Subject: Bench mill with probing arm

Hello,

We build test adapters for electronics makers. Today we mill the contact blocks in one room and check the contact panels by hand in another. We want both on one bench: a CNC gantry mill with a small six-joint arm that holds an electrical test needle. We expect to take 40 a year.

The mill cuts aluminium blocks, mostly with 7 mm cutters. It needs 400 x 380 mm of travel over the bed, and 80 mm tall work must pass under the cutter. Cut faces should be true to 0.1 mm. Moves over the bed should reach 50 mm/s. The bed carries 20 kg and takes our M5 nuts for 8 mm T-slots. Please use our standard spindle: 65 mm body, 800 W, 24,000 rpm, ER16.

The panels are 250 x 206 x 3 mm and conduct. The needle must reach all of a panel from straight above, within 0.5 mm. The arm carries 0.5 kg at the needle's tip. A panel must stay still under the arm while a block is being milled.

Our bench gives 1,350 x 1,050 mm with the arm parked, and 800 mm of height, including all mill travel. The lift table takes 85 kg. The room is dry, but aluminium chips get everywhere. When the power is cut, neither the arm nor the spindle may drop. Our control cabinet, with the stop button, stands under the bench and connects through one 31-pin plug.

The machine, without cabinet, should cost no more than EUR 15,000 to build. We know you are a small machine shop with two fitters, and that tooling for the whole product has to stay under EUR 20,000.

Regards,
Head of test engineering

---

**What the loads are**

The spindle gives 800 W / (2π x 400 rev/s) = 0.32 N m. At the edge of a 7 mm cutter that is 0.32 / 0.0035 = 91 N, so stiffness will settle the mill's sizes. The arm's worst case is stretched out level with 0.5 kg at the needle's tip. The shape of the layout follows from two other lines: the panel must stay still while the mill cuts, and the whole machine may weigh 85 kg.

**Panel and block on one bed**

A fixed gantry over a sliding table is the usual small mill. It would drag the panel from under the arm at each cut, so the bed stands still and the gantry travels. The cutter works on the rear part of the bed and the panel's fixture stands in front.

A steel bed plate of only 750 x 450 x 25 mm weighs 66 kg, which leaves 19 kg for everything else. A casting also needs a pattern. I take aluminium 6063 extrusions, sawn and drilled: side members, cross members, bed planks, beam, Z column and pedestal. That is seven dies. At roughly EUR 2,000 each, 14,000 of the 20,000, they fit the tooling money, which no set of moulds would.

The bed is four planks, 912 x 500 x 25 mm together, with nine T-slots. It rests on the upper cross member and two 15 mm bearers. The longest free span is 513 mm. If I count only the skins of the two inner planks (I = 129,000 mm4), 200 N in the middle bends them 200 x 513³ / (48 x 69,000 x 129,000) = 0.06 mm.

The arm could stand on the bed, but it would take up clamping room. On the gantry it would travel with every cut. I bolt its pedestal to the outside of the left side member. The left rail therefore starts behind it, at x = 396.

**Driving a wide gantry from the middle**

Two screws, one at each side, would resist skewing best, but they need a second motor, screw and set of bearings. The price decides for one 16 x 5 ball screw under the bed. It pushes a cross bar that joins the two gantry feet. With the cutter 262 mm off centre, 91 N makes 24 N m of skew. The blocks on each rail stand 104 mm apart, so all of it on one rail would be 230 N per block, against 11.4 kN.

The cross bar is milled from 6061, 20 mm thick and 43 mm wide between its ears, 57 mm at the nut. With clamped ends, 650 N bends it 650 x 450³ / (192 x 69,000 x 132,500) = 0.034 mm, and a cut bends it 0.005 mm.

A 1.2 N m NEMA 23 stepper at half torque gives 2π x 0.9 x 0.6 / 0.005 = 680 N; I rate the axis at 650 N. At 60 mm/s the screw turns at 720 rpm. The steppers run without encoders, which also serves the price. The X drive uses the same nut housing, bearings, cover and coupling, with a 1.9 N m motor.

The uprights are 25 mm plates and the beam is 124 x 71.5 mm, with the X screw in a channel in its front. Rail seats and their shoulders are milled, because a sawn extrusion isn't straight enough for 0.1 mm. Shims of 0.3 to 0.7 mm under the left blocks take up what remains of the gantry's width.

On Z, the 12 x 4 screw is the motor's own shaft, so there is no coupling. The slide with the spindle weighs 46 N. The motor's detent of 0.05 N m holds 0.05 x 2π / 0.004 = 79 N before any friction, but a moving slide runs through the detents. I therefore buy the motor with a spring brake of 0.5 N m at its rear, closed against chips and good for 0.5 x 2π / 0.004 = 785 N.

**An arm that must not sag**

Backlash at the shoulder shows up about half a metre away, so belts or plain gearheads lose to strain wave gears of 100 to 1. Complete hollow actuators would be easy to fit, but each brings a second housing. I buy gear, bearing and frameless motor as components and make the link their housing. It costs the fitters more time, but I expect it to be cheaper at five joints a machine.

With my mass estimates, J2 carries (1.6 x 0.13 + 0.6 x 0.40 + 0.5 x 0.60 + 0.5 x 0.70) x 9.81 = 10.8 N m.

| Joint | Needs, N m | Rated, N m | Gear size |
|---|---|---|---|
| J2 | 10.8 | 16 | 17 |
| J3 | 5.1 | 7 | 14 |
| J4, J5 | 1.0 | 3 | 11 |

J1 carries no weight torque and shares J2's parts. J3, J4 and J5 each have a 0.14 N m spring brake on the motor side, which is 14 N m at the output. For J2 that would be only 1.3 times its load, which hardly stops a moving arm. Twice the load asks for 2 x 10.8 / 100 = 0.22 N m, so J1 and J2 get a brake of 0.25 N m. It is 5 mm longer, and so are the caps over their boards. J6 turns the needle about its own axis. A bought 20 mm actuator fits its 26 mm housing.

The upper arm is 230 mm and the forearm 308 mm. The panel's farthest corner lies 474 mm from the base axis. The needle runs 108 mm to one side of the arm's plane, and with the needle plumb the wrist is 100 mm above the shoulder. That asks for √(474² - 108² + 100²) = 472 mm out of 538.

The links' housings are milled or turned from 6061 billet and joined by 38 x 2 mm tubes. These are bonded and pinned, except at the forearm's wrist end, which is screwed. The five joint caps are nylon powder prints, since 40 a year pays for no mould.

**Keeping leads out of the chips**

Motor, spindle and earth leads cross in a chain under the bed. Signals take a smaller chain along the right side member. The arm's bus runs through the hollow joints from board to board. The needle's lead stays outside the arm up to the tool housing, apart from the motor wiring, with a loop in the pedestal that feeds J1 and J2. The current returns through the panel's clamps and a lug in the fixture frame.

**Putting it together**

The two fitters build groups on the bench: sides, screw drives, beam, carriage and each arm joint. The screw's floating bearing has to be pressed on while the bare drive end can stand on an anvil. Once the motor is on, the pressing force would go through the balls of the fixed bearings. Then come the base with the Y drive, the gantry's feet and cross bar, the bed over them, the uprights and beam, the Z unit and the arm from the foot outward. Three screws free the forearm's roll joint with its board.

**Check against the brief**

- Travel, 400 x 380 mm: met. 450 mm along the bed, 428 mm of it clear of the panel's fixture. Across it 437 mm, of which 425 mm lies over the bed.
- 80 mm work: met. The raised cutter's tip is 105 mm above the bed.
- 50 mm/s: rated 60 mm/s, but the motors' torque at 720 rpm must be read from their curves at 48 V.
- 0.1 mm on cut faces: not shown. At 91 N the cutter, 31 mm out of its collet, bends at least 91 x 31³ / (3 x 210,000 x 118) = 0.036 mm, the cross bar 0.005 mm, and the Y motor mount gives up to 0.04 mm. Frame, beam and Z unit must be added to this before the test cut.
- 20 kg on the bed: met. The planks see 200 x 513 / 4 x 13 / 129,000 = 2.6 MPa of some 170 and bend 0.06 mm, and the bearers under them add a few hundredths.
- Needle reach: missed at four spots of 10 x 8 mm under the panel's clamps, elsewhere met with 66 mm of arm to spare. Clamps that grip the panel's edges from the side must replace them. What presses them against the edge and keeps the panel from lifting has to be worked out, and their hold is to be tested. The needle's 0.5 mm accuracy is to be tested.
- 0.5 kg at the needle's tip: met by the joints, 10.8 of 16 N m at J2, but missed by the needle itself. Held level, its 1.4 mm pin would see 4.9 N x 38 mm / 0.27 mm3 = 690 MPa, so such a load has to hang on the probe head. To carry it at the tip, the head needs a stiff holder beside the pin, taken off for probing; its weight adds to J2's load. The load then bends J6's output with 4.9 N x 115 mm = 0.56 N m, for which the actuator's bearing must be checked.
- Panel still during milling: the bed stands still, but the edge clamps' hold is to be tested.
- Standard spindle and M5 slot nuts: met, each has its seat. The 31-pin plug has one too, but a pin list must show a pin free for the Z brake.
- Bench, 1,350 x 1,050 x 800 mm: met. About 1,190 mm long over the gantry's full travel, 935 mm deep with the arm parked, 752 mm high with the brake on the Z motor.
- 85 kg: not shown. I budget 68 kg with a block on the bed; adding up the pieces gives nearer 77 kg, which leaves little room for an estimate. Suppliers' weights and the leads must go into the sum before release. The first machine gets weighed.
- No drop: met at rest by the brakes' ratings, 25 against 10.8 N m at J2 and 785 against 46 N on Z. How far a moving arm or slide runs on is to be tested.
- EUR 15,000: not costed. The single Y screw, the steppers without encoders and the shared drive parts serve it. Parts and hours must be priced before release.
- Tooling: not costed beyond the estimate for the dies. Jigs must be added.
- 40 a year with two fitters: open until the hours for each group are added up.

Weak spots that stay open:

- The screen bracket stops the carriage early, so the cutter's centre misses the right 75 mm of the bed. The buyer has yet to be asked about it.
- At the front end of its travel the spindle clamp comes over the panel's rear edge, and the cutter over the last 20 mm of the fixture's base. The controller must keep arm and gantry apart there, and the cutter off the fixture.
- The Y motor mount leans partly on the middle of the lower cross member, which bends 0.04 mm under a cut. It must be stiffened unless the sum for the cut faces leaves room for it.
- Rails and fixed bearings have wipers and seals but no bellows, so chips must be brushed off. The floating bearings must be ordered sealed, the ball nuts with wipers. The connector boxes leave narrow slits that have to be sealed at assembly.

Neither the holder beside the needle nor the edge clamps are in the model that follows. Both hold up its release.

design.py (build123d, millimetres) builds the pieces and their assembly, and ends with product, the parts list, where each made piece names the folder of its shop programs. Its other words: bodies: what moves as one, the first standing still; joins: how the copies of a body hold; joints: a tree, each at 0 in the pose drawn; stops: copies that meet at the end of a range; couples: gears, screws, belts and cables; cables: drawn only; order: each copy with the way it comes from, and how far; show: about six seconds of the product at work; carries: the load of its use; yearly: how many are made in a year; spec: the ratings, loads, sizes and flows of such a product; drives: what moves each axis; tools: tool points with their payload. Part 1 of 5:

FILE: design.py
"""Benchtop CNC gantry mill with a six-joint probing arm. x runs along the bed, the screen is at -y, the arm at +y."""

import math
from collections import defaultdict, namedtuple
from contextlib import contextmanager
from dataclasses import dataclass

from build123d import *


# ---- Threads and screws: ISO metric coarse, ISO 4762 and ISO 10642 heads
PITCH = {2: 0.4, 2.5: 0.45, 3: 0.5, 4: 0.7, 5: 0.8, 6: 1, 8: 1.25}
CLEARANCE = {2: 2.2, 2.5: 2.7, 3: 3.4, 4: 4.5, 5: 5.5, 6: 6.6}
COUNTERBORE = {2: 4.2, 2.5: 5.2, 3: 6.2, 4: 7.8, 5: 9.5, 6: 11}
HEAD = {2: 3.8, 2.5: 4.5, 3: 5.5, 4: 7, 5: 8.5, 6: 10}
KEY = {2: 1.5, 2.5: 2, 3: 2.5, 4: 3, 5: 4, 6: 5}
SUNK_HEAD, DRILL_POINT = 2.24, 118  # times the thread; degrees
LEAD_IN, GLUE_GAP, BOND = 0.4, 0.05, 0.02  # BOND: the play of a small bearing's ring in retaining compound
NIP, PAIR_NIP, END_FLOAT = 0.1, 0.3, 0.2  # a clamped bearing, or a pair, stands proud of its seat; a free one has room
PIN, LINK_PIN, PLATE_PIN = (2.5, 6), (3, 6), (6, 16)  # ISO 2338 dowels of the output flanges, the link tubes and the uprights
PIN_TIGHT, PIN_FREE = -0.02, 0.01  # a dowel's two reamed holes

# ---- Base
FOOT_D, FOOT_H, FOOT_STUD, FOOT_X, FOOT_Y = 45, 22, 23, (32, 995), 272
SIDE_X, SIDE_Y, SIDE_Z = (10, 1040), (258, 298), (FOOT_H, 132)  # side members: from and to along each axis
SIDE_SLOT_Z, SIDE_NODE_Z, SIDE_LEDGE_Z, SIDE_SLOT = (37, 86), 62, 99, 10
Y_RAIL_SEAT, Y_RAIL_Z = 280, 118
RAIL_SHOULDER, SHIM = 1.5, 0.5  # the milled edge that a rail lies against; the left blocks' shims, picked from 0.3 to 0.7 to suit the gantry's width
RAIL_SEAT_Y = {-1: Y_RAIL_SEAT, 1: Y_RAIL_SEAT - SHIM}
Y_RAIL_X = {-1: (36, 1036), 1: (396, 1036)}  # the left rail starts behind the pedestal
CROSS_X, CROSS_Z, CROSS_SIZE = 17, (SIDE_SLOT_Z[0], 145), 30  # middles of the two 30 x 30 cross members
POST_X, POST_TOP = (0, 34), 164
PANEL_X, PANEL_Z, PANEL_SCREW_Y = (32, 34), (28, 154), (-225, -135, 135, 225)
BEARER_T, BEARER_X, BEARER_FOOT, BEARER_TOP_Y = 15, (379, 907), (FOOT_H, 96), 190  # the two plates under the bed
BEARER_WINDOW = ((48, 35), (232, 35), (232, 92), (182, 138), (48, 138))  # (y, z); the power chain's bend and leads reach into it
BED_X, BED_HALF, BED_Z, BED_SLOT_Y, BED_SCREW_Y = (10, 922), 250, (160, 185), (0, 60, 120, 180, 226), (60, 180)
INNER_PLANK, OUTER_PLANK = (0, BED_SLOT_Y[2]), (BED_SLOT_Y[2], BED_HALF)
SLOT, SLOT_LIP, SLOT_WIDE, SLOT_DEEP = 8.2, 4.5, 15, 12.2  # T-slot 8
BED_SINK, RETURN_WAY_X = (7.4, 4.2), 250  # the bed screws' heads lie under the slots' floors; the way of the probe's return lead
FRONT_BOX, FRONT_BOX_AT, FRONT_SOCKET_PITCH = (60, 70, 46), (-14, 98, 123), 26  # width, height, depth; the middle of its face
BOX_WALL, BOX_BOSS = 3, 6
Y_CHAIN_X, Y_CHAIN_Z, Y_CHAIN_Y = 385, 56, 307  # the signal chain's fixed end
SHELF, SHELF_X, SHELF_SCREW_X = (15, 2), (430, 950), (450, 690, 930)  # the angle under it: leg and wall
POWER_CHAIN_AT, TRAY = (606, -115), (40, 5)  # the power chain's fixed end under the bed, and the flat bar that it lies on
GX_HOLE = 12.2  # GX12 socket
PANEL_WAY, LOOM_X, CONDUIT_X, LOOM_WAY, LOOM_BORE = (150, 66), {-1: 416.5, 1: 336}, 268, 13, 11  # cable ways in the panel and the side members
INLET_Z, INLET_D, INLET_FLANGE, INLET_HOLES = 60, 30, 42, 32  # the connector for the control cabinet

# ---- Screw drives of X and Y: lengths run from the motor's flange along the screw
NEMA, NEMA_HOLES, NEMA_PILOT, NEMA_FLANGE, NEMA_CAP, NEMA_SHAFT = 56.4, 47.14, 38.1, 5, (10, 14), (8, 21)  # NEMA 23
Y_MOTOR_L, X_MOTOR_L, Z_MOTOR_L, Z_BRAKE_L = 56, 76, 63, 38
SCREW_D, SCREW_LEAD, SHOULDER, DRIVE_END = 16, 5, 60, 22  # ball screw 1605
NUT_D, NUT_L, NUT_FLANGE, NUT_CIRCLE = 28, 40, (48, 40, 10), 38  # DIN 69051 nut; flange: across, over the flats, thick
FIXED_BEARING, FLOATING_BEARING, ROTOR_BEARING = (12, 28, 8, 17.1), (10, 26, 8, 15.1), (8, 16, 5, 10.6)  # bore, outside, width, inner ring
COUPLING, COUPLING_AT, COUPLING_KEYS, LOCK_NUT_L = (25, 30), 5, (13.5, 26.5), 8  # diameter and length; the places of its two screws
COUPLING_OFFSET, SCREW_SEAL = 8.5, (22, 3)  # its screws lie so far beside the axis; the lip seal in the bearing cover
MOUNT_BOSS, MOUNT_SPIGOT, COVER_T, COVER_HOLES = 60, (52, 36), 5, (40, 24)  # the spigot holds the fixed bearings
HOUSING_W, HOUSING_H = 52, (-20, 24)  # the nut's housing
Y_MOTOR_X, Y_SCREW_Z, X_MOTOR_Y, X_SCREW_X, X_SCREW_Z = -28, 112, -381, 763, 390
Y_MOUNT = dict(wide=(-58, 58), tall=(-60, 48), plate=(6, 30), screws=(48, (33, -49)))
X_MOUNT = dict(wide=(-43, 43), tall=(-62, 51), plate=(22, 34), screws=(33, (41, -52)))
MOUNT_FOOT_Z = (52, 74)
BUFFER, SMALL_BUFFER, BUFFER_STUD, BUFFER_Y = (15, 10), (10, 8), 10, 165  # end stops: diameter and height
BUFFER_PAD, BUFFER_RIM = (4, 1), 1.5  # the pad's thickness and how far it stands out of the steel rim, which is 1 higher than a switch
SWITCH, Z_FLAG, Z_FLAG_TOP = (24, 16, 8), (13, 20, 6), 495  # home switch, and what the Z switch sees 2 mm off

# ---- Profile rails: width, height, hole pitch, height over the block, gap, block width, block length, hole pattern, thread, thread depth
Guide = namedtuple("Guide", "w h pitch top gap wide long holes m deep")
BIG_GUIDE = Guide(15, 15, 60, 28, 4.3, 34, 61.4, (26, 26), 4, 5)
MINI_GUIDE = Guide(15, 10, 40, 16, 4, 32, 42.1, (20, 25), 3, 4)
RAIL_SINK = 4.5

# ---- Gantry
Y_RANGE, X_RANGE, Z_RANGE = (-220, 230), (-155, 282), (-65, 35)
UPRIGHT_X, UPRIGHT_Y, UPRIGHT_Z, UPRIGHT_HEAD_X, UPRIGHT_KNEES = (635, 825), (322, 347), (68, 456), 708, (167, 290)  # the knees are the heights at which the front edge turns
FOOT_SCREW_X, FOOT_SCREW_Z = (650, 680, 780, 810), (77, 150)
CHEEK_Y, CHEEK_TOP, CHAIN_ROOM = (308, UPRIGHT_Y[0]), 165, (315, 99)  # the plates between the Y blocks and the uprights; (y, z) of the rebate for the signal chain
CHEEK_PIN_X = (645, 815)
Y_BLOCK_X = (668, 772)
BAR_X, BAR_Z, BAR_EAR = (624, 667), (136, 156), (705, 225, 255)  # the cross bar under the bed, which carries the Y nut
BAR_BELLY = (7, 100, 120)  # it is so much wider on each side
BEAM_X, BEAM_Z, CHANNEL = (755, 825), (328, 452), (30, 56)  # the screw's channel: depth and width
BEAM_NODES = ((800, 444), (816, 444), (770, 335), (816, 335))  # (x, z) of the screws in its ends
X_RAIL_Z, X_RAIL_L = (344, 436), 640
X_BOX, X_BOX_AT, X_BOX_BOSS = (120, 82, 18), (762, 297), 17  # connector box: width, height, depth; (x, z) of its middle
X_WINDOW, ENTRY_PITCH, ENTRY_T = (60, 28, 10), 12, 6  # the cable way behind it: width, height, corner; the rubber plate that closes it
MOTOR_LEAD, SPINDLE_CABLE, LOOM, THIN_LEAD = 5, 7.5, 3.4, 3  # 4 x 0.34, 4 x 0.75 shielded, 4 x 0.14, and a switch's or earth wire
SCREEN, SCREEN_AT, SCREEN_TILT, BEZEL, DISPLAY = (140, 134, 16), (688, -304, 365), 11, (120, 102), (100, 76)  # case: width, height, depth; bezel and display: width, height
BEZEL_UP, GLASS_T, SCREEN_WAY = 3, 2, (-30, -30)
BRACKET_X, BRACKET_Y, BRACKET_Z, BRACKET_HEAD = 742, -235, (384, 430), 22

# ---- Drag chains: outer width and height, pitch, links of the lower run, the bend and the upper run, and how far the bend turns
Chain = namedtuple("Chain", "wide high pitch lower bend upper turn")
X_CHAIN = {-1: Chain(26, 16, 21, 8, 7, 8, 180), 1: Chain(26, 16, 21, 9, 5, 9, 172.7)}
Y_CHAIN, POWER_CHAIN = Chain(13, 13, 17, 27, 3, 7, 180), Chain(36, 16, 21, 7, 7, 6, 180)
X_CHAIN_AT, CHAIN_PLAY = (811, -16, 22), 0.2  # the X chains start either side of (x, y)

# ---- Carriage and Z unit; y is measured from the carriage's middle
CARRIAGE_Y, Z_HALF = -20, 50
PLATE_X, PLATE_Z, X_BLOCK_Y, GROOVE = (729, 739), (318, 641), 29, (17.5, 4.5, 420)  # the groove for the Z nut: half width, depth, start
COLUMN_X, COLUMN_Z, COLUMN_NODES = (PLATE_X[1], 790), (458, PLATE_Z[1]), ((747, 782), 41)
TOP_X, TOP_T = (686, COLUMN_X[1]), 10
Z_SCREW_X, Z_SCREW_D, Z_LEAD, Z_NUT, Z_NUT_FLANGE, Z_NUT_CIRCLE, Z_NUT_SEAT = 718, 12, 4, (24, 30), (38, 30, 10), 32, 494
Z_RAIL_Y, Z_RAIL_L, Z_BLOCK_Z = 33, 320, (410, 460)
SLIDE_X, SLIDE_Z, SLIDE_WINDOW = (698, 713), (316, 502), (17, (334, 466))  # the window: half width, from and to
END_BLOCK_X, END_BLOCK_Z, END_BLOCK_HALF, Z_BUFFER_AT = (699, PLATE_X[0] + 1), (377, 393), 16, (704, 10.5)  # it is let into the plate
FACE_X, FACE_Z, FACE_SCREWS_AT = (690, SLIDE_X[0]), (SLIDE_Z[0], 498), ((36, 328), (Z_RAIL_Y, Z_BLOCK_Z[1]), (36, 486))
SPINDLE_X, SPINDLE_D, SPINDLE_Z, SPINDLE_TOP, SPINDLE_NOSE, CUTTER_TIP = 646, 65, (340, 491), 535, (58, 326), 255
SPINDLE_LEAD = (-35, 17)  # its angle, and its height in the cap
COLLET_NUT, CUTTER_D = (28, (286, 312)), 7  # diameter, from and to
COLLET, COLLET_THREAD = (17, 27.5, 8), (22, 1.5)  # ER16: diameter, length, half angle of the taper
CLAMP_D, CLAMP_Z, CLAMP_BAND, CLAMP_SLIT, CLAMP_WING, CLAMP_SCREWS_AT = 78, (350, 445), (80, 20), (670, 672), (655, 52), (44, (362, 433))  # the band at its foot: diameter, height
CLAMP_BLEND = 9.5
JUNCTION_BOX, JUNCTION_Z = (94, 64, 44), 598
TERMINALS, GROMMET, PANEL_GROMMET = (64, 14, 14), (25, 20, 16), (25, 20, 16)  # grommets: outside, hole and bore

# ---- Fixture and work
FIXTURE_AT, FIXTURE_BASE, FIXTURE_FRAME, FIXTURE_SLOTS = (270, -11), (348, 246, 6), (310, 232, 19), (-120, 60)  # length, width, height; y of the bed's slots that hold it
TEST_PANEL, PATCH_PITCH, POST_Y = (250, 206, 3), (80, 100), (-41, 75)
FINGER_T, POST_H = 2, 24
FINGER_RELIEF, FINGER_HEEL = 0.6, 4.5  # the frame is cut away under each finger but for a heel behind the post, so that the finger presses the panel
OPEN_EDGE, FINGER_NOTCH = 7, (24, 12)  # the right rail lies so far under the panel's top; width and depth of the notch in it
WORK_X, WORK_Y, WORK_TOP, WORK_STEP = (583, 683), (-100, 50), 250, (17, 22)  # the step: width and height

# ---- Arm
ARM_AT, PEDESTAL_W, PEDESTAL_Y, PEDESTAL_TOP, LID_T, BASE_PLATE_T, BASE_HOLES = (336, 320), 116, (SIDE_Y[1], 470), 181, 8, 9, 98
FOOT_CONE, FOOT_BARREL = (98, 78, 17), 66  # lower and upper diameter, height
SHOULDER_D, SHOULDER_Z, SHOULDER_WELL, CHEEK_D, CHEEK_END = 76, 273, 36, 66, 43
HUB_D, HUB_SPAN, HUB_STUB = 70, (-36, 23.5), 46  # each housing is a barrel, its span along the axis, and a stub's length
ELBOW_D, ELBOW_SPAN, ELBOW_STUB = 58, (-23.5, 23.5), 41
WRIST_D, WRIST_SPAN, WRIST_STUB = 44, (-21, 21), (40, 35)  # the stub: diameter and length
TOOL_D, TOOL_SPAN, TOOL_STUB = 26, (-12, 48), (22, 21)
STUB_D, BLEND, SEAM, CAP_H, MOTOR_CAP_H = 46, 5, 3, 10.5, 17  # the caps over the driver boards are the higher ones
RUNNING_RING, CAP_SEAM = 2, 0.8  # a ring between links that turn leaves 1 of the seam free; the rebate at a cap's rim
TUBE_D, TUBE_BORE, TUBE_PLAY, COLLAR_L = 38, 34, 0.3, 9  # the play allows for a drawn tube's bore
TUBE_END, LINK_PIN_AT, LINK_PIN_ANGLES = 37.7, 6, (60, 120)  # a tube's ends are turned to size; two pins, so far from a stub's end, clock and hold it
TUBE_SEAT = TUBE_END + GLUE_GAP
UPPER_ARM, FOREARM, TOOL_OFFSET, NEEDLE_TIP = 230, 308, 58, 163  # axis to axis; the needle's tip below J5
POSE = (-10, -7, 121, 66)
ACTUATOR, ACTUATOR_SHAFT, PROBE_HEAD, NOZZLE_END, NEEDLE_D = (20, 38), (6, 12), (30, 18), 125, 1.4  # diameter and length
BRAKE, BOARD_D, BOARD_T, BOARD_CIRCLE, SPACER, REAR_PLATE, CABLE_TUBE = (33, 14), 33, 1.6, 29, 5, (3, 2), (5, 4)
LONG_BRAKE = (33, 19)  # the stronger one of J1 and J2
BEARING_FLANGE, CUP_PILOT_L, CABLE_TUBE_IN, TUBE_BUSH = (18, 1.1), 3.5, 8, (6, 5)  # F688; the flexspline's pilot; the cable tube's seat and its plain bush
BOARD_NOTCH, PLUG_PITCH, BOARD_SOCKET = (7, 13.9), 1.8, (3.6, 5.4, 2)  # the motor leads' way: width, radius; a socket's width beyond its outer pins, depth and mated height
BUS_SOCKETS, MOTOR_SOCKET = ((30, 11.7), (150, 11.7)), (270, 10.3)  # angle and radius on the board
MAGNET_T, ROTOR_OVERHANG, BUS_WAY, LEAD_WAY, BOARD_WAY, NEEDLE_IN = 1.5, 1.5, 4, 2.5, 6, 20
RECEPTACLE, SIGNAL_WAY, LEAD_BUSH, FOOT_CAP = (2.4, 24), 3.2, (5.2, 5), (1.5, 10, 41)  # the foot cap: wall, grip, depth
SHAFT_FLAT = 3.7  # from the axis of a rotor shaft
LID_WAY, TOOL_CAP_H, CLIP_W = (392, 452), 16, 8
BUNDLE_EYE, BUNDLE_REACH, ELBOW_EYE, ELBOW_REACH, LEAD_EYE, LEAD_REACH = (22, 10), 39, (7, 7), 35, (4.5, 4.5), 24  # cable clips: the eye's length and width, and its distance from the link's axis
ARM_RANGES = {"J1": (-175, 175), "J2": (-105, 105), "J3": (-150, 150), "J4": (-175, 175), "J5": (-120, 120), "J6": (-175, 175)}  # from the upright, stretched arm; J2 ends where the elbow comes down to the bed

X, Y, Z = Vector(1, 0, 0), Vector(0, 1, 0), Vector(0, 0, 1)
SIDES = (-1, 1)  # right, left
DOWN, UP = (Align.CENTER, Align.CENTER, Align.MAX), (Align.CENTER, Align.CENTER, Align.MIN)
CUT, FAR = Mode.SUBTRACT, 200


# ======== Features

def mid(span):
    return (span[0] + span[1]) / 2


def size(span):
    return abs(span[1] - span[0])


def both(half, centre=0):
    return centre - half, centre + half


def on(side, span):
    """A span of distances from the middle, on the right or the left side."""
    return side * span[0], side * span[1]


def core(m):
    return round(m - PITCH[m], 2)


def facing(way, *points):
    return [Location(Plane(origin=point, z_dir=way)) for point in points]


def circle_of(count, d, z=0, start=0):
    return [Rot(0, 0, start + 360 * k / count) * Pos(d / 2, 0, z) for k in range(count)]


def row(length, pitch, end=6):
    """Hole places along a rail, centred on its middle."""
    count = int((length - 2 * end) // pitch) + 1
    return [pitch * (k - (count - 1) / 2) for k in range(count)]


def about(place):
    """Features that follow are given in the machine's coordinates; the piece's own origin is at `place`."""
    return Locations(place.inverse())


def rectangle(u, v, radius=0):
    return [(u[0], v[0], radius), (u[1], v[0], radius), (u[1], v[1], radius), (u[0], v[1], radius)]


def outline(points, cut=(), round_holes=()):
    """A sketch of (u, v) or (u, v, corner radius) points, less further outlines and (u, v, d) holes."""
    with BuildSketch() as sketch:
        for corners, mode in [(points, Mode.ADD), *[(corners, CUT) for corners in cut]]:
            flat = [corner[:2] for corner in corners]
            clockwise = sum(a[0] * b[1] - a[1] * b[0] for a, b in zip(flat, flat[1:] + flat[:1])) < 0
            with BuildSketch(mode=mode) as shape:
                Polygon(*(flat[::-1] if clockwise else flat), align=None)
                for u, v, radius in (corner for corner in corners if corner[2:] and corner[2]):
                    fillet(shape.vertices().sort_by_distance((u, v, 0))[0], radius)
        for u, v, d in round_holes:
            with Locations((u, v)):
                Circle(d / 2, mode=CUT)
    return sketch.sketch


def slab(sketch, axis, span, mode=Mode.ADD):
    """Extrudes a sketch in (y, z) along x, in (x, z) along y or in (x, y) along z."""
    plane = {"x": Plane.YZ.offset(min(span)), "y": Plane.XZ.offset(-max(span)), "z": Plane.XY.offset(min(span))}[axis]
    add(extrude(plane * sketch, amount=size(span), dir=plane.z_dir, mode=Mode.PRIVATE), mode=mode)


def block(x, y, z, mode=Mode.ADD, radius=0, axis="z"):
    u, v, span = {"x": (y, z, x), "y": (x, z, y), "z": (x, y, z)}[axis]
    slab(outline(rectangle(u, v, radius)), axis, span, mode)


def disc(d, span, mode=Mode.ADD):
    with Locations((0, 0, min(span))):
        Cylinder(d / 2, size(span), align=UP, mode=mode)


def turned(*points, mode=Mode.ADD):
    """Revolves an outline of (diameter, z) or (diameter, z, corner radius) points about z."""
    add(revolve(Plane.XZ * outline([(d / 2, *rest) for d, *rest in points]), Axis.Z, mode=Mode.PRIVATE), mode=mode)


def drill(places, d, depth):
    """Holes from each place down along its -z."""
    with Locations(*places):
        Cylinder(d / 2, depth, align=DOWN, mode=CUT)


def seat(place, d, depth):
    """A fitted bore with its lead-in."""
    with Locations(place):
        turned((0, 0), (d + 2 * LEAD_IN, 0), (d, -LEAD_IN), (d, -depth), (0, -depth), mode=CUT)


def thread(places, m, depth, through=False):
    drill(places, m, depth)
    if not through:
        drill(places, core(m), depth + 2 * PITCH[m])


def pin_holes(places, pin, fit, way):
    """Reamed holes for dowels whose middles are at the places, toward +z (1) or -z (-1) of each."""
    drill([place * Rot(90 + 90 * way, 0, 0) for place in places], pin[0] + fit, pin[1] / 2 + 1)


def t_slot(u, v, way, opening=SLOT, lip=SLOT_LIP, wide=SLOT_WIDE, deep=SLOT_DEEP, floor=None):
    """The outline of a T-slot whose mouth is at (u, v) and opens toward `way` degrees."""
    half = [(opening / 2, -1), (opening / 2, lip), (wide / 2, lip), *([(wide / 2, 2 * lip), (floor / 2, deep)] if floor else [(wide / 2, deep)])]
    c, s = round(math.cos(math.radians(way))), round(math.sin(math.radians(way)))
    return [(u - c * depth - s * across, v - s * depth + c * across) for across, depth in half + [(-a, d) for a, d in reversed(half)]]


@dataclass
class Screws:
    """A pattern of screws; each place is where a head bears, with +z toward the head. The pieces take their holes from it."""

    m: float
    length: float
    places: list
    sunk: bool = False

    def at(self, *frames):
        return Screws(self.m, self.length, [frame * place for frame in frames for place in self.places], self.sunk)

    def clear(self, counterbore=0):
        drill(self.places, CLEARANCE[self.m], self.length)
        if counterbore:
            drill([place * Pos(0, 0, counterbore) for place in self.places], COUNTERBORE[self.m], counterbore)
        if self.sunk:
            with Locations(*self.places):
                Cone(0, SUNK_HEAD * self.m / 2, SUNK_HEAD * self.m / 2, align=DOWN, mode=CUT)

    def tap(self, through=0):
        thread(self.places, self.m, self.length + (through or 1.6 * PITCH[self.m]), bool(through))


# ======== The joints of the arm, in three sizes

@dataclass
class Gearing:
    """One size of joint. Its frame has z = 0 on the output face and the motor below; the lengths here are depths."""

    name: str
    ring: tuple  # circular spline: outside, width, bolt circle, pitch circle
    cup: tuple  # flexspline: length, boss, bolt circle, bore
    bearing: tuple  # crossed roller bearing: bore, outside, width
    motor: tuple  # stator: outside, bore, stack, end winding; rotor: outside, bore
    flange: tuple  # outside, height, bolt circle of the next link
    screws: tuple  # threads of the case, the cup and the rear plate; the case screws' length

    def __post_init__(self):
        case_m, cup_m, plate_m, case_length = self.screws
        self.bearing_at = self.flange[1]
        self.boss_at = self.bearing_at + self.bearing[2]
        self.seat = self.boss_at + self.cup[0]
        self.ring_at = self.seat - self.ring[1]
        self.floor = self.seat + 5
        self.stack_at = self.seat + math.ceil(6 + self.motor[3])
        self.plate_at = math.ceil(self.stack_at + self.motor[2] + self.motor[3] + 1)
        self.plate_seat = self.plate_at + REAR_PLATE[1]
        self.brake_at = self.plate_seat + REAR_PLATE[0]
        self.brake = LONG_BRAKE if self.name == "Large" else BRAKE
        self.board_at = self.brake_at + self.brake[1] + SPACER
        self.shaft_end = self.brake_at + self.brake[1] + 0.5 + MAGNET_T
        self.plate_circle = self.motor[0] + (4.5 if plate_m else 4)
        self.rear_bore = self.motor[0] + (10 if plate_m else 9)
        self.retainer_t = self.bearing_at - case_m - 1.5
        self.case_screws = Screws(case_m, case_length, circle_of(6, self.ring[2], self.retainer_t - self.bearing_at))
        self.cup_screws = Screws(cup_m, 10, [place * Rot(180, 0, 0) for place in circle_of(6, self.cup[2], -self.boss_at - 4)])
        self.output_screws = Screws(case_m, 8, circle_of(6, self.flange[2], 4, start=30))
        self.board_screws = Screws(2, (25 if plate_m else 30) + self.brake[1] - BRAKE[1], [place * Rot(180, 0, 0) for place in circle_of(3, BOARD_CIRCLE, -self.board_at - BOARD_T, start=30)])
        self.plate_screws = Screws(plate_m, 8, [place * Rot(180, 0, 0) for place in circle_of(3, self.plate_circle, -self.brake_at, start=30)]) if plate_m else None
        self.pins = circle_of(1, self.flange[2]) if self.flange[2] else circle_of(2, 17, start=90)  # they set the next link's zero; on a small flange they carry its torque
        self.lead_at = Pos(0, self.motor[0] / 2 - 2, 0)  # where the phase leads pass the rear plate


LARGE = Gearing("Large", (60, 6.5, 54, 43.18), (15, 29, 19, 10), (25, 41, 8), (50, 35, 8, 4, 33.8, 26), (35, 7, 27), (3, 3, 2.5, 30))
MEDIUM = Gearing("Medium", (50, 6, 44, 35.56), (14, 24, 14, 8), (20, 36, 8), (40, 25.5, 8, 3.6, 24.7, 17), (30, 7, 23), (3, 2.5, 2.5, 30))
SMALL = Gearing("Small", (40, 5, 35, 27.94), (12, 18, 11, 7), (15, 28, 5), (25, 15.6, 6, 2.5, 15, 10), (23, 5.5, 0), (2, 2, 0, 25))
SMALL_SPIGOT, PILOT = (12, 8), (12, 2)  # what the next link takes from a small flange, and from the others
GEAR_RATIO = 100

# ======== Where the pieces and their screws stand

Y_DRIVE = Location(Plane((Y_MOTOR_X, 0, Y_SCREW_Z), x_dir=Y, z_dir=X))
X_DRIVE = Location(Plane((X_SCREW_X, X_MOTOR_Y, X_SCREW_Z), x_dir=-Z, z_dir=Y))
Z_DRIVE = Location(Plane((Z_SCREW_X, CARRIAGE_Y, PLATE_Z[1] + TOP_T), x_dir=X, z_dir=-Z))
Y_THREAD, X_THREAD = BEARER_X[1] - Y_MOTOR_X - SHOULDER, UPRIGHT_Y[0] - X_MOTOR_Y - SHOULDER
Y_NUT, X_NUT = Y_DRIVE * Pos(0, 0, BAR_X[1] - NUT_L - Y_MOTOR_X), X_DRIVE * Pos(0, 0, CARRIAGE_Y - NUT_L / 2 - X_MOTOR_Y)
CARRIAGE = Pos(0, CARRIAGE_Y, 0)
SCREEN_FRAME = Pos(*SCREEN_AT) * Rot(0, SCREEN_TILT, 0) * Location(Plane(origin=(0, 0, 0), x_dir=-Y, z_dir=-X))
FRONT_BOXES = [Location(Plane((FRONT_BOX_AT[0], side * FRONT_BOX_AT[1], FRONT_BOX_AT[2]), x_dir=-Y, z_dir=-X)) for side in SIDES]
X_BOX_FRAME = Location(Plane((X_BOX_AT[0], -UPRIGHT_Y[1] - X_BOX[2], X_BOX_AT[1]), x_dir=X, z_dir=-Y))
JUNCTION_FRAME = Location(Plane((COLUMN_X[1] + JUNCTION_BOX[2], CARRIAGE_Y, JUNCTION_Z), x_dir=Y, z_dir=X))
FIXTURE = Pos(*FIXTURE_AT, BED_Z[1])
FRAME_TOP = FIXTURE_BASE[2] + FIXTURE_FRAME[2]

ORIGIN = {
    "side member": {side: Pos(SIDE_X[0], side * SIDE_Y[0], SIDE_Z[0]) for side in SIDES},
    "cross member": {z: Pos(CROSS_X, 0, z) for z in CROSS_Z},
    "post": {side: Pos(POST_X[0], side * mid(SIDE_Y), SIDE_Z[0]) for side in SIDES},
    "bearer": {x: Pos(x, 0, Y_SCREW_Z) for x in BEARER_X},
    "cheek": {side: Pos(UPRIGHT_X[0], side * CHEEK_Y[0], UPRIGHT_Z[0]) for side in SIDES},
    "upright": {side: Pos(UPRIGHT_X[0], side * UPRIGHT_Y[0], UPRIGHT_Z[0]) for side in SIDES},
    "panel": Pos(PANEL_X[0], 0, Y_SCREW_Z),
    "mount foot": Pos(CROSS_X, 0, MOUNT_FOOT_Z[0]),
    "bar": Pos(BAR_X[0], 0, BAR_Z[0]),
    "beam": Pos(BEAM_X[0], 0, X_SCREW_Z),
    "bracket": Pos(BRACKET_X, -UPRIGHT_Y[0], BRACKET_Z[0]),
    "plate": Pos(PLATE_X[0], 0, PLATE_Z[0]),
    "column": Pos(COLUMN_X[0], 0, COLUMN_Z[0]),
    "top": Pos(Z_SCREW_X, 0, PLATE_Z[1]),
    "end block": Pos(Z_SCREW_X, 0, END_BLOCK_Z[0]),
    "slide": Pos(SLIDE_X[0], 0, SLIDE_Z[0]),
    "face": Pos(FACE_X[0], 0, FACE_Z[0]),
    "clamp": Pos(SPINDLE_X, 0, CLAMP_Z[0]),
    "pedestal": Pos(*ARM_AT, SIDE_Z[0]),
    "lid": Pos(*ARM_AT, PEDESTAL_TOP),
}

# rails and blocks: the rail's foot is on z = 0 and it runs along x
Y_RAILS = {side: Location(Plane((mid(Y_RAIL_X[side]), side * RAIL_SEAT_Y[side], Y_RAIL_Z), x_dir=X, z_dir=Y * side)) for side in SIDES}
Y_BLOCKS = {side: [Y_RAILS[side] * Pos(x - mid(Y_RAIL_X[side]), 0, 0) for x in Y_BLOCK_X] for side in SIDES}
X_RAILS = [Location(Plane((BEAM_X[0], 0, z), x_dir=Y, z_dir=-X)) for z in X_RAIL_Z]
X_BLOCKS = [rail * Pos(CARRIAGE_Y + y, 0, 0) for rail in X_RAILS for y in both(X_BLOCK_Y)]
Z_RAILS = [Location(Plane((PLATE_X[0], y, mid(PLATE_Z)), x_dir=Z, z_dir=-X)) for y in both(Z_RAIL_Y)]
Z_BLOCKS = [rail * Pos(z - mid(PLATE_Z), 0, 0) for rail in Z_RAILS for z in Z_BLOCK_Z]


def chain_pins(chain):
    """The pins of a drag chain in (x, z): out along the lower run, round the bend and back."""
    pins = [(chain.pitch * k, 0) for k in range(chain.lower + 1)]
    for angle in [chain.turn * (k + 0.5) / chain.bend for k in range(chain.bend)] + [chain.turn] * chain.upper:
        pins.append((pins[-1][0] + chain.pitch * math.cos(math.radians(angle)), pins[-1][1] + chain.pitch * math.sin(math.radians(angle))))
    return pins


def chain_end(frame, chain):
    """The last pin of a chain whose first pin is at `frame`; the upper run lies toward +x."""
    x, z = chain_pins(chain)[-1]
    return frame * Pos(round(x), 0, round(2 * z) / 2)


def chain_screws(chain):
    """Two screws side by side hold the first link."""
    return Screws(4, 10, [Pos(chain.pitch / 2, y, 2.5 - chain.high / 2) for y in both(5)], sunk=True)


def plank_origin(span):
    return Pos(mid(BED_X), mid(span), BED_Z[0])


def block_holes(guide, above=0):
    return [Pos(x, y, guide.top + above) for x in both(guide.holes[0] / 2) for y in both(guide.holes[1] / 2)]


def rail_screws(length):
    return Screws(3, 12, [Pos(x, 0, MINI_GUIDE.h - RAIL_SINK) for x in row(length, MINI_GUIDE.pitch)])


def rail_holes(side):
    return row(size(Y_RAIL_X[side]), BIG_GUIDE.pitch)


def corners(u, v, z=0):
    return [Pos(a, b, z) for a in both(u / 2) for b in both(v / 2)]


def box_corners(box, z, inset=BOX_BOSS):
    return corners(box[0] - 2 * inset, box[1] - 2 * BOX_BOSS, z)


def mount_screws(mount, length, sunk):
    return Screws(5, length, facing(-Z, *[(x, y, mount["plate"][0] + sunk) for x in both(mount["screws"][0]) for y in mount["screws"][1]]))


SLOT_FLOOR_Y, SLOT_FLOOR_Z = SIDE_Y[1] - SLOT_DEEP, BED_Z[1] - SLOT_DEEP
FEET = {side: [Pos(x, side * FOOT_Y, FOOT_H) for x in FOOT_X] for side in SIDES}
Y_RAIL_SCREWS = {side: Screws(5, 30, facing(-Y * side, *[(mid(Y_RAIL_X[side]) + x, side * SIDE_Y[0], Y_RAIL_Z) for x in rail_holes(side)])) for side in SIDES}
BEARER_SCREWS = {(x, side): Screws(5, 40, facing(Y * side, *[(x + BEARER_T / 2, side * SLOT_FLOOR_Y, z) for z in SIDE_SLOT_Z])) for x in BEARER_X for side in SIDES}
LOWER_CROSS_SCREWS = {side: Screws(5, 45, facing(Y * side, (CROSS_X, side * SLOT_FLOOR_Y, CROSS_Z[0]))) for side in SIDES}
UPPER_CROSS_SCREWS = {side: Screws(5, 50, facing(Y * side, (CROSS_X, side * (SIDE_Y[1] - 6), CROSS_Z[1]))) for side in SIDES}
POST_SCREWS = {side: Screws(5, 16, facing(-X, *[(SIDE_X[0] - 3, side * mid(SIDE_Y), z) for z in (SIDE_NODE_Z, SIDE_SLOT_Z[1])])) for side in SIDES}
PANEL_SCREWS = Screws(4, 20, facing(X, *[(PANEL_X[1], y, z) for y in PANEL_SCREW_Y for z in CROSS_Z]))
MOUNT_FOOT_SCREWS = Screws(4, 35, [Pos(CROSS_X, y, MOUNT_FOOT_Z[1] - 6) for y in both(30)])
BED_FRONT_SCREWS = Screws(4, 25, [Pos(CROSS_X, side * y, SLOT_FLOOR_Z - BED_SINK[1]) for side in SIDES for y in BED_SCREW_Y])
BED_SCREWS = Screws(4, 20, [Pos(x + BEARER_T / 2, side * y, SLOT_FLOOR_Z - BED_SINK[1]) for x in BEARER_X for side in SIDES for y in BED_SCREW_Y])
FRONT_BOX_SCREWS = Screws(4, 10, [place * Rot(180, 0, 0) for place in box_corners(FRONT_BOX, -FRONT_BOX[2] - size(PANEL_X))[::2]])
FRONT_SOCKETS = corners(FRONT_SOCKET_PITCH, FRONT_SOCKET_PITCH, -BOX_WALL)
Y_CHAIN_FRAME = Pos(Y_CHAIN_X, -Y_CHAIN_Y, Y_CHAIN_Z)
Y_CHAIN_END = chain_end(Y_CHAIN_FRAME, Y_CHAIN)
Y_CHAIN_SCREWS = Screws(4, 25, facing(-Y, (Y_CHAIN_X, -Y_CHAIN_Y - Y_CHAIN.wide / 2, Y_CHAIN_Z)))
Y_END_SCREWS = Screws(3, 16, facing(-Y, *[(x, 4 + Y_CHAIN_Y - CHEEK_Y[1], 17) for x in both(5, 3)]))  # from the chain's last pin
SHELF_FRAME = Pos(mid(SHELF_X), -SIDE_Y[1], Y_CHAIN_Z - Y_CHAIN.high / 2 - SHELF[1]) * Rot(0, 0, 180)
SHELF_SCREWS = Screws(3, 8, facing(-Y, *[(x, -SIDE_Y[1] - SHELF[1], Y_CHAIN_Z) for x in SHELF_SCREW_X]), sunk=True)
POWER_FRAME = Pos(*POWER_CHAIN_AT, BEARER_FOOT[0] + POWER_CHAIN.high / 2)
POWER_END = chain_end(POWER_FRAME, POWER_CHAIN)
POWER_END_SCREWS = Screws(4, 20, [Pos(mid(BAR_X), y, BAR_Z[1] - 3.3) for y in both(10, POWER_CHAIN_AT[1])])
TRAY_X = (BEARER_X[0], BEARER_X[1] + BEARER_T)
TRAY_FRAME = Pos(mid(TRAY_X), POWER_CHAIN_AT[1], BEARER_FOOT[0] - TRAY[1] / 2)
TRAY_SCREWS = Screws(4, 12, facing(-Z, *[(x + BEARER_T / 2, POWER_CHAIN_AT[1], BEARER_FOOT[0] - TRAY[1]) for x in BEARER_X]))
Y_BUFFERS = {BEARER_X[0]: facing(-X, *[(BEARER_X[0] + BEARER_T, y, mid(BAR_Z)) for y in both(BUFFER_Y)]),
             BEARER_X[1]: facing(X, *[(BEARER_X[1], y, mid(BAR_Z)) for y in both(BUFFER_Y)])}
INLET = facing(X, (BEARER_X[1] + BEARER_T, 0, INLET_Z))[0]
INLET_SCREWS = Screws(3, 10, corners(INLET_HOLES, INLET_HOLES, 3)).at(INLET)
PANEL_WAYS = facing(X, *[(PANEL_X[0], side * y, z) for side in SIDES for y, z in ((FRONT_BOX_AT[1], Y_SCREW_Z), PANEL_WAY)])
LOOM_WAYS = {side: facing(-Y * side, *[(x, side * SIDE_Y[0], Y_CHAIN_Z) for x in [LOOM_X[side]] + [CONDUIT_X] * (side > 0)]) for side in SIDES}  # to the drag chain, the arm and the conduit
Y_SWITCH = Location(Plane((BEARER_X[0] + BEARER_T, -136, mid(BAR_Z)), x_dir=Y, z_dir=X))
SWITCH_SCREWS = Screws(3, 10, [Pos(-7, y, SWITCH[2] - 3.5) for y in both(4)])

MOTOR_SCREWS = Screws(5, 14, [place * Rot(180, 0, 0) for place in corners(NEMA_HOLES, NEMA_HOLES, -NEMA_FLANGE)])
COVER_SCREWS = Screws(4, 14, corners(*COVER_HOLES, SHOULDER + COVER_T))
NUT_SCREWS = Screws(5, 20, [Rot(0, 0, angle) * Pos(NUT_CIRCLE / 2, 0, -NUT_FLANGE[2]) * Rot(180, 0, 0) for angle in (0, 45, 135, 180, 225, 315)])
HOUSING_HOLES = facing(Y, *[(x, HOUSING_H[1], z) for x in both(20) for z in both(12, NUT_L / 2)])
Y_HOUSING_SCREWS = Screws(5, 25, [Y_NUT * place * Pos(0, 0, size(BAR_Z) - 5.5) for place in HOUSING_HOLES])
X_HOUSING_SCREWS = Screws(5, 14, [X_NUT * place * Pos(0, 0, size(PLATE_X) - 5.5) for place in HOUSING_HOLES])
Y_MOUNT_SCREWS, X_MOUNT_SCREWS = mount_screws(Y_MOUNT, 35, 6), mount_screws(X_MOUNT, 20, 4)

Y_BLOCK_SCREWS = {side: Screws(4, 12, block_holes(BIG_GUIDE, 7.5 + Y_RAIL_SEAT - RAIL_SEAT_Y[side])).at(*Y_BLOCKS[side]) for side in SIDES}
CHEEK_PINS = {side: facing(Y * side, *[(x, side * CHEEK_Y[1], Y_RAIL_Z) for x in CHEEK_PIN_X]) for side in SIDES}
BAR_SCREWS = {side: Screws(5, 20, facing(Y * side, *[(x, side * (CHEEK_Y[1] - 6), mid(BAR_Z)) for x in (665, 695)])) for side in SIDES}
UPRIGHT_SCREWS = {side: Screws(6, 30, facing(Y * side, *[(x, side * (UPRIGHT_Y[1] - 6.5), z) for x in FOOT_SCREW_X for z in FOOT_SCREW_Z
                                                         if side > 0 or z > CHAIN_ROOM[1]])) for side in SIDES}
SHORT_UPRIGHT_SCREWS = Screws(6, 25, facing(-Y, *[(x, 6.5 - UPRIGHT_Y[1], FOOT_SCREW_Z[0]) for x in FOOT_SCREW_X]))
BEAM_SCREWS = {side: Screws(6, 35, facing(Y * side, *[(x, side * (UPRIGHT_Y[1] - 6.5), z) for x, z in BEAM_NODES])) for side in SIDES}
BRACKET_SCREWS = Screws(6, 30, facing(-Y, *[(x, 6.5 - UPRIGHT_Y[1], BEAM_NODES[0][1]) for x in (718, 734)]))
GUARD_HOLES = facing(-Y, *[(728, UPRIGHT_Y[0], z) for z in (322, 336, 444)])
X_RAIL_SCREWS = rail_screws(X_RAIL_L).at(*X_RAILS)
X_BLOCK_SCREWS = Screws(3, 8, block_holes(MINI_GUIDE, 5)).at(*X_BLOCKS)
X_BOX_SCREWS = Screws(4, 25, box_corners(X_BOX, -2, X_BOX_BOSS))
X_SOCKETS = [Pos(x, y, -BOX_WALL) for x, y in ((-26, 24), (-2, 24), (22, 24), (-34, 0), (22, 0))]
X_GLANDS = [Pos(x, -24, 0) for x in (-32, -16, 0, 16)]
ENTRY = Location(Plane((X_BOX_AT[0], -UPRIGHT_Y[0], X_BOX_AT[1]), x_dir=X, z_dir=Y))
ENTRY_LEADS = {"X motor": MOTOR_LEAD, "screen": LOOM, "switches": LOOM, "Z motor": MOTOR_LEAD, "to screen": LOOM, "to X switch": THIN_LEAD, "to Z motor": MOTOR_LEAD, "to Z switch": THIN_LEAD}
ENTRY_HOLES = {name: (ENTRY_PITCH * (k % 4 - 1.5), ENTRY_PITCH * (0.5 - k // 4)) for k, name in enumerate(ENTRY_LEADS)}
SCREEN_SCREWS = Screws(4, 12, [Pos(x, y, 3) for x in (-48, -15) for y in (26, 44)])
RIGHT_BUFFER = facing(-Y, (mid(PLATE_X) - 1, BRACKET_Y, BRACKET_Z[0] + 10))[0]
X_SWITCH = Location(Plane((BRACKET_X - 14, BRACKET_Y, BRACKET_Z[1] - 12), x_dir=X, z_dir=Y))
X_CHAINS = {side: Pos(X_CHAIN_AT[0], X_CHAIN_AT[1], BEAM_Z[1] + X_CHAIN[side].high / 2) * Rot(0, 0, 90 * side) * Pos(X_CHAIN_AT[2], 0, 0) for side in SIDES}
X_CHAIN_SCREWS = chain_screws(X_CHAIN[-1]).at(*X_CHAINS.values())
X_CHAIN_ENDS = [chain_end(X_CHAINS[side], X_CHAIN[side]) for side in SIDES]
X_END_SCREWS = Screws(3, 8, facing(-Z, *[(0, y, X_CHAIN[-1].high / 2 + CHAIN_PLAY) for y in both(7)]), sunk=True)  # from a chain's last pin

# on the carriage, y from its middle
LEFT_BUFFER = facing(-Y, (mid(PLATE_X), Z_HALF, X_SCREW_Z))[0]
Z_SWITCH = Location(Plane((mid(PLATE_X) - 7, Z_HALF, Z_FLAG_TOP + Z_RANGE[1] - 3), x_dir=-X, z_dir=Y))
FLAG = Location(Plane((SLIDE_X[1] - Z_FLAG[0] / 2, Z_HALF, Z_FLAG_TOP - Z_FLAG[1] / 2), x_dir=-X, z_dir=Y))
FLAG_SCREWS = Screws(3, 12, [Pos(0, y, Z_FLAG[2]) for y in both(5)], sunk=True)
Z_RAIL_SCREWS = rail_screws(Z_RAIL_L).at(*Z_RAILS)
Z_BLOCK_SCREWS = Screws(3, 12, block_holes(MINI_GUIDE, 8.5)).at(*Z_BLOCKS)
COLUMN_SCREWS = Screws(4, 14, facing(-X, *[(PLATE_X[0] + GROOVE[1], y, z) for y in both(9) for z in (470, 500)]), sunk=True)
TOP_SCREWS = Screws(5, 16, [Pos(x, y, PLATE_Z[1] + TOP_T - 5.5) for x in COLUMN_NODES[0] for y in both(COLUMN_NODES[1])])
END_BLOCK_SCREWS = Screws(5, 20, facing(X, *[(PLATE_X[1] - 5.5, y, mid(END_BLOCK_Z)) for y in both(11.5)]))
Z_BUFFERS = [Pos(*Z_BUFFER_AT, END_BLOCK_Z[1]) * Rot(180, 0, 0), Pos(Z_BUFFER_AT[0], -Z_BUFFER_AT[1], END_BLOCK_Z[0])]
Z_NUT_SCREWS = Screws(4, 20, [Pos(Z_SCREW_X, 0, Z_NUT_SEAT + Z_NUT_FLANGE[2]) * Rot(0, 0, angle) * Pos(Z_NUT_CIRCLE / 2, 0, 0) for angle in (90, 135, 225, 270)])
FACE_SCREWS = Screws(5, 14, facing(-X, *[(FACE_X[0] + 4, y, z) for half, z in FACE_SCREWS_AT for y in both(half)]))
CLAMP_SCREWS = Screws(5, 20, facing(-X, *[(CLAMP_SLIT[1] + 5, CLAMP_SCREWS_AT[0], z) for z in CLAMP_SCREWS_AT[1]]))
PINCH_SCREWS = Screws(5, 40, facing(-X, *[(CLAMP_WING[0] + 2, -CLAMP_SCREWS_AT[0], z) for z in CLAMP_SCREWS_AT[1]]))
JUNCTION_SCREWS = Screws(4, 50, box_corners(JUNCTION_BOX, -2))
JUNCTION_WAY = Pos(X_CHAIN_AT[0], X_CHAIN_AT[1], JUNCTION_Z - JUNCTION_BOX[1] / 2)
TERMINAL_STRIP = JUNCTION_FRAME * Pos(0, 14, -JUNCTION_BOX[2])
TERMINAL_SCREWS = Screws(3, 10, [Pos(x, 0, 6) for x in both(TERMINALS[0] / 2 - 4)])
JUNCTION_GLANDS = [Pos(x, -15, 0) for x in (-24, 0, 24)]  # spindle, Z motor, Z switch

# earth lugs
LUGS = {"frame": Location(Plane((BEARER_X[1], -34, 95), x_dir=-Z, z_dir=-X)), "gantry": Location(Plane((805, -UPRIGHT_Y[0], 300), x_dir=Z, z_dir=Y)),
        "carriage": JUNCTION_FRAME * Pos(39, -2, -JUNCTION_BOX[2]) * Rot(0, 0, 180)}
LUG_SCREW = Screws(4, 8, [Pos(0, 0, 1)])

# the work is screwed to the bed through its step
WORK = Pos(mid(WORK_X), mid(WORK_Y), BED_Z[1])
WORK_SCREWS = Screws(5, 30, [Pos(WORK_X[1] + WORK_STEP[0] / 2, -y, BED_Z[1] + WORK_STEP[1] - 2.5) for y in BED_SLOT_Y[:2]])

# on the fixture, from the middle of its underside
FIXTURE_SCREWS = Screws(5, 16, [Pos(x, y - FIXTURE_AT[1], FIXTURE_BASE[2]) for x in both(FIXTURE_BASE[0] / 2 - 10) for y in FIXTURE_SLOTS], sunk=True)
FRAME_SCREWS = Screws(4, 14, [place * Rot(180, 0, 0) for place in corners(FIXTURE_FRAME[0] - 36, FIXTURE_FRAME[1] - 40)], sunk=True)
FIXTURE_POSTS = [Pos(side * (TEST_PANEL[0] / 2 + 10), y - FIXTURE_AT[1], FRAME_TOP) * Rot(0, 0, 90 + 90 * side) for side in SIDES for y in POST_Y]
RETURN_LUG = Location(Plane((RETURN_WAY_X - FIXTURE_AT[0] + 40, TEST_PANEL[1] / 2 - 5, FIXTURE_BASE[2] + 9), x_dir=-X, z_dir=-Y))  # inside the left rail

# the arm: each link's frame lies on its own axis, x along a level axis and z along the link
FLAT_AXIS = Rot(0, 90, 0) * Rot(0, 0, 90)  # lays a joint's z along x, with its y along the link
ARM_FOOT_Z = PEDESTAL_TOP + BASE_PLATE_T
SHOULDER_FLOOR = ARM_FOOT_Z + FOOT_CONE[2] + SEAM
J1_OUT, J2_OUT, J3_OUT, J5_OUT = SHOULDER_FLOOR + 4, HUB_SPAN[1] + 10, 45, TOOL_OFFSET - TOOL_STUB[1]
ELBOW_OFFSET = size(ELBOW_SPAN) + SEAM
BASE = Pos(*ARM_AT, 0)
SHOULDER_LINK = BASE * Pos(0, 0, SHOULDER_Z) * Rot(0, 0, POSE[0])
UPPER_LINK = SHOULDER_LINK * Rot(POSE[1], 0, 0)
ELBOW_LINK = UPPER_LINK * Pos(0, 0, UPPER_ARM) * Rot(180, 0, 0)
FORE_LINK = UPPER_LINK * Pos(ELBOW_OFFSET, 0, UPPER_ARM) * Rot(POSE[2], 0, 0)
WRIST_LINK = FORE_LINK * Pos(0, 0, FOREARM) * Rot(180, 0, 0)
TOOL_LINK = FORE_LINK * Pos(0, 0, FOREARM) * Rot(POSE[3], 0, 0) * Pos(TOOL_OFFSET, 0, 0)

J1, J2, J3 = BASE * Pos(0, 0, J1_OUT), UPPER_LINK * Pos(J2_OUT, 0, 0) * FLAT_AXIS, ELBOW_LINK * Pos(J3_OUT, 0, 0) * FLAT_AXIS
J4, J5 = FORE_LINK * Pos(0, 0, FOREARM - WRIST_STUB[1]), WRIST_LINK * Pos(J5_OUT, 0, 0) * FLAT_AXIS
HUB_SOCKET, ELBOW_SOCKET = LARGE.ring[0] / 2 + 2.5, MEDIUM.ring[0] / 2 + 2.5  # where the tubes stop, from the axis
ROLL_SHOULDER = SMALL.seat + 8
UPPER_TUBE, FORE_TUBE = (HUB_SOCKET, UPPER_ARM - ELBOW_SOCKET), (ELBOW_SOCKET, FOREARM - WRIST_STUB[1] - ROLL_SHOULDER)
PEDESTAL_SCREWS = Screws(5, 50, facing(-Y, *[(x, SIDE_Y[0], z) for x in both(38, ARM_AT[0]) for z in SIDE_SLOT_Z]))
LID_SCREWS = Screws(4, 16, [Pos(x, y, PEDESTAL_TOP) for x in both(PEDESTAL_W / 2 - 6, ARM_AT[0]) for y in (PEDESTAL_Y[0] + 6, PEDESTAL_Y[1] - 6)], sunk=True)
BASE_PLATE_SCREWS = Screws(5, 10, corners(BASE_HOLES, BASE_HOLES, ARM_FOOT_Z - 5.5))
ARM_FOOT_SCREWS = Screws(4, 12, [place * Rot(180, 0, 0) for place in circle_of(6, 79, PEDESTAL_TOP + 4.5, start=30)])
CROSS_SCREWS = Screws(2.5, 6, facing(X, (SMALL_SPIGOT[0] / 2 + 3, 0, SMALL_SPIGOT[1] / 2)) + facing(-X, (-SMALL_SPIGOT[0] / 2 - 3, 0, SMALL_SPIGOT[1] / 2)))
ROLL_SCREWS = Screws(2.5, 5, [Rot(0, 0, angle) * facing(X, (TUBE_END / 2 + 0.25, 0, -ROLL_SHOULDER - SEAM - 3.5))[0] for angle in (90, 210, 330)], sunk=True)  # in J4's frame
WRIST_COLLAR = Pos(0, 0, -ROLL_SHOULDER - SEAM) * Rot(180, 0, 0)
TOOL_LEAD_WAY = facing(-Y, (0, -TOOL_D / 2, 0))[0]
TOOL_HOUSING = TOOL_LINK * Location(Plane(origin=(0, 0, 0), x_dir=Z, z_dir=-X))
SHOULDER_WAY = Pos(CHEEK_END - 1, 0, -22.5) * Rot(0, 41, 0)  # the bus cable's way from J1 to J2
PROBE_GLAND, PROBE_SET = facing(-X, (-PROBE_HEAD[0] / 2, 0, 11))[0], facing(X, (PROBE_HEAD[0] / 2, 0, 4.5))[0]
BUNDLE_CLIPS = [UPPER_LINK * Pos(0, 0, z) * Rot(0, 0, 138) for z in (64, 168)]
ELBOW_CLIP = FORE_LINK * Pos(-16, 0, 0) * FLAT_AXIS * Rot(0, 0, -22)
LEAD_CLIPS = [FORE_LINK * Pos(0, 0, z) * Rot(0, 0, 120) for z in (88, 226)]
PROBE_TOP = TOOL_SPAN[1] + SEAM + 0.5


def link_pins(stub, side):
    """In a housing's frame: the outer ends of the two pins through its stub, on its +y or -y side."""
    return [Rot(0, 0, side * angle) * facing(X, (STUB_D / 2 - 0.1, 0, stub - LINK_PIN_AT))[0] for angle in LINK_PIN_ANGLES]


HUB_PINS, ELBOW_PINS = link_pins(HUB_STUB, 1), link_pins(ELBOW_STUB, -1)


def socket_place(angle, radius):
    """On a driver board; +y points outward."""
    return Rot(0, 0, angle - 90) * Pos(0, radius, BOARD_T)


def cap_screws(d):
    """In a cap's frame: z = 0 on the housing's end, +z outward, +y along the link."""
    return Screws(2, 8, circle_of(3, d - 4.5, 3.5, start=30))


def cap_frame(x):
    return Pos(x, 0, 0) * Location(Plane(origin=(0, 0, 0), x_dir=Y * math.copysign(1, x), z_dir=X * math.copysign(1, x)))


# ======== Base

def make_side_member(side):
    inner, outer = SIDE_Y
    low, high = SIDE_SLOT_Z
    rail_seat, shoulder, rail_foot = RAIL_SEAT_Y[side], Y_RAIL_SEAT + RAIL_SHOULDER, Y_RAIL_Z - BIG_GUIDE.w / 2
    shape = [(inner, SIDE_Z[0]), (outer, SIDE_Z[0]), (outer, SIDE_LEDGE_Z), (shoulder, SIDE_LEDGE_Z), (shoulder, rail_foot), (rail_seat, rail_foot), (rail_seat, SIDE_Z[1]), (inner, SIDE_Z[1])]
    slots = [t_slot(outer, z, 0, SIDE_SLOT, wide=17) for z in SIDE_SLOT_Z] + [t_slot(mid((inner, Y_RAIL_SEAT)), SIDE_Z[1], 90, lip=2.5, deep=7)]
    wall, node, back = inner + 2.5, mid(SIDE_Y), SLOT_FLOOR_Y - 2.5
    chambers = [[(wall, low + 5), (back, low + 5), (back, low + 11), (outer - 7, low + 11), (outer - 7, high - 11), (back, high - 11), (back, high - 5), (wall, high - 5),
                 (wall, SIDE_NODE_Z + 1), (node - 5, SIDE_NODE_Z + 1), (node - 5, SIDE_NODE_Z + 5), (node + 5, SIDE_NODE_Z + 5), (node + 5, SIDE_NODE_Z - 5),
                 (node - 5, SIDE_NODE_Z - 5), (node - 5, SIDE_NODE_Z - 1), (wall, SIDE_NODE_Z - 1)],
                rectangle((wall, Y_RAIL_SEAT - 3), (high + 5, Y_RAIL_Z - 5))]
    with BuildPart() as member, about(ORIGIN["side member"][side]):
        slab(outline([(side * y, z) for y, z in shape], [[(side * y, z) for y, z, *_ in hollow] for hollow in slots + chambers]), "x", SIDE_X)
        for screws in (Y_RAIL_SCREWS[side], LOWER_CROSS_SCREWS[side], *[BEARER_SCREWS[x, side] for x in BEARER_X]):
            screws.clear()
        POST_SCREWS[side].tap()
        thread([place * Rot(180, 0, 0) for place in FEET[side]], 8, FOOT_STUD + 2, through=True)
        if side < 0:
            Y_CHAIN_SCREWS.tap(through=1)
            SHELF_SCREWS.tap(through=2)
        else:
            drill(PEDESTAL_SCREWS.places, CLEARANCE[5], size(SIDE_Y))
        drill(LOOM_WAYS[side], LOOM_WAY, size(SIDE_Y))
    return member.part


def make_cross_member(z):
    half = CROSS_SIZE / 2
    slots = [t_slot(CROSS_X + half * u, z + half * v, way, lip=2.3, wide=16.4, deep=9, floor=8) for u, v, way in ((1, 0, 0), (0, 1, 90), (-1, 0, 180), (0, -1, 270))]
    upper = z == CROSS_Z[1]
    with BuildPart() as member, about(ORIGIN["cross member"][z]):
        slab(outline(rectangle(both(half, CROSS_X), both(half, z)), slots), "y", both(SIDE_Y[0]))
        for side in SIDES:
            (UPPER_CROSS_SCREWS if upper else LOWER_CROSS_SCREWS)[side].tap()
        for screws in [PANEL_SCREWS] + ([BED_FRONT_SCREWS, Y_MOUNT_SCREWS.at(Y_DRIVE)] if upper else [MOUNT_FOOT_SCREWS]):
            screws.tap(through=12)
    return member.part


def make_corner_post():
    y = mid(SIDE_Y)
    with BuildPart() as post, about(ORIGIN["post"][1]):
        slab(outline([(POST_X[0], SIDE_Z[0]), (SIDE_X[0], SIDE_Z[0]), (SIDE_X[0], SIDE_Z[1]), (POST_X[1], SIDE_Z[1]), (POST_X[1], POST_TOP), (POST_X[0], POST_TOP)]), "y", SIDE_Y)
        for notch in [(both(4, y), both(5, POST_TOP))] + [(both(4, edge), both(4, SIDE_LEDGE_Z + 12)) for edge in SIDE_Y]:
            block(POST_X, *notch, CUT, 3.2, "x")
        block((POST_X[0], SIDE_X[0] - 7), both(8, y), (SIDE_NODE_Z - 10, SIDE_LEDGE_Z + 6), CUT, 5.5, "x")
        POST_SCREWS[1].clear(counterbore=10)
        drill(facing(-X, *[(POST_X[0], y + dy, z) for dy in both(12) for z in (124, 156)]), 9, 8)
        drill(facing(-X, (POST_X[0], y, 140)), 6.8, 8)
        UPPER_CROSS_SCREWS[1].clear(counterbore=6)
        drill(facing(-Y, (CROSS_X, SIDE_Y[0], CROSS_Z[1])), COUNTERBORE[5], 6)  # so that one post serves both sides
    return post.part


def make_front_panel():
    windows = [rectangle(both(MOUNT_SPIGOT[0] / 2 + 2), (Y_SCREW_Z - MOUNT_SPIGOT[1] / 2 - 2, PANEL_Z[1] + FAR), 4)]
    ways = [(place.position.Y, place.position.Z, PANEL_GROMMET[1]) for place in PANEL_WAYS]
    with BuildPart() as panel, about(ORIGIN["panel"]):
        slab(outline(rectangle(both(SIDE_Y[0] - 1), PANEL_Z, 3), windows, ways), "x", PANEL_X)
        PANEL_SCREWS.clear()
        FRONT_BOX_SCREWS.at(*FRONT_BOXES).clear()
    return panel.part


def make_bearer(x):
    """Carries the bed; the front one lets the nut pass, the rear one holds the screw's floating bearing."""
    front, span, notch = x == BEARER_X[0], (x, x + BEARER_T), 29
    half = [(SIDE_Y[0], BEARER_FOOT[0]), (SIDE_Y[0], BEARER_FOOT[1]), (BEARER_TOP_Y, BED_Z[0])] + [(notch, BED_Z[0]), (notch, Y_SCREW_Z - notch, 10)] * front
    windows = [[(side * y, z, 10) for y, z in BEARER_WINDOW] for side in SIDES]
    with BuildPart() as bearer, about(ORIGIN["bearer"][x]):
        slab(outline(half + [(-y, *rest) for y, *rest in reversed(half)], windows), "x", span)
        for screws in (BEARER_SCREWS[x, -1], BEARER_SCREWS[x, 1], BED_SCREWS, TRAY_SCREWS):
            screws.tap()
        thread([place * Rot(180, 0, 0) for place in Y_BUFFERS[x]], 4, BEARER_T, through=True)
        if front:
            SWITCH_SCREWS.at(Y_SWITCH).tap()
        else:
            seat(facing(-X, (x, 0, Y_SCREW_Z))[0], FLOATING_BEARING[1], BEARER_T)
            drill([INLET], INLET_D + 1, BEARER_T)
            INLET_SCREWS.tap()
            LUG_SCREW.at(LUGS["frame"]).tap()
    return bearer.part
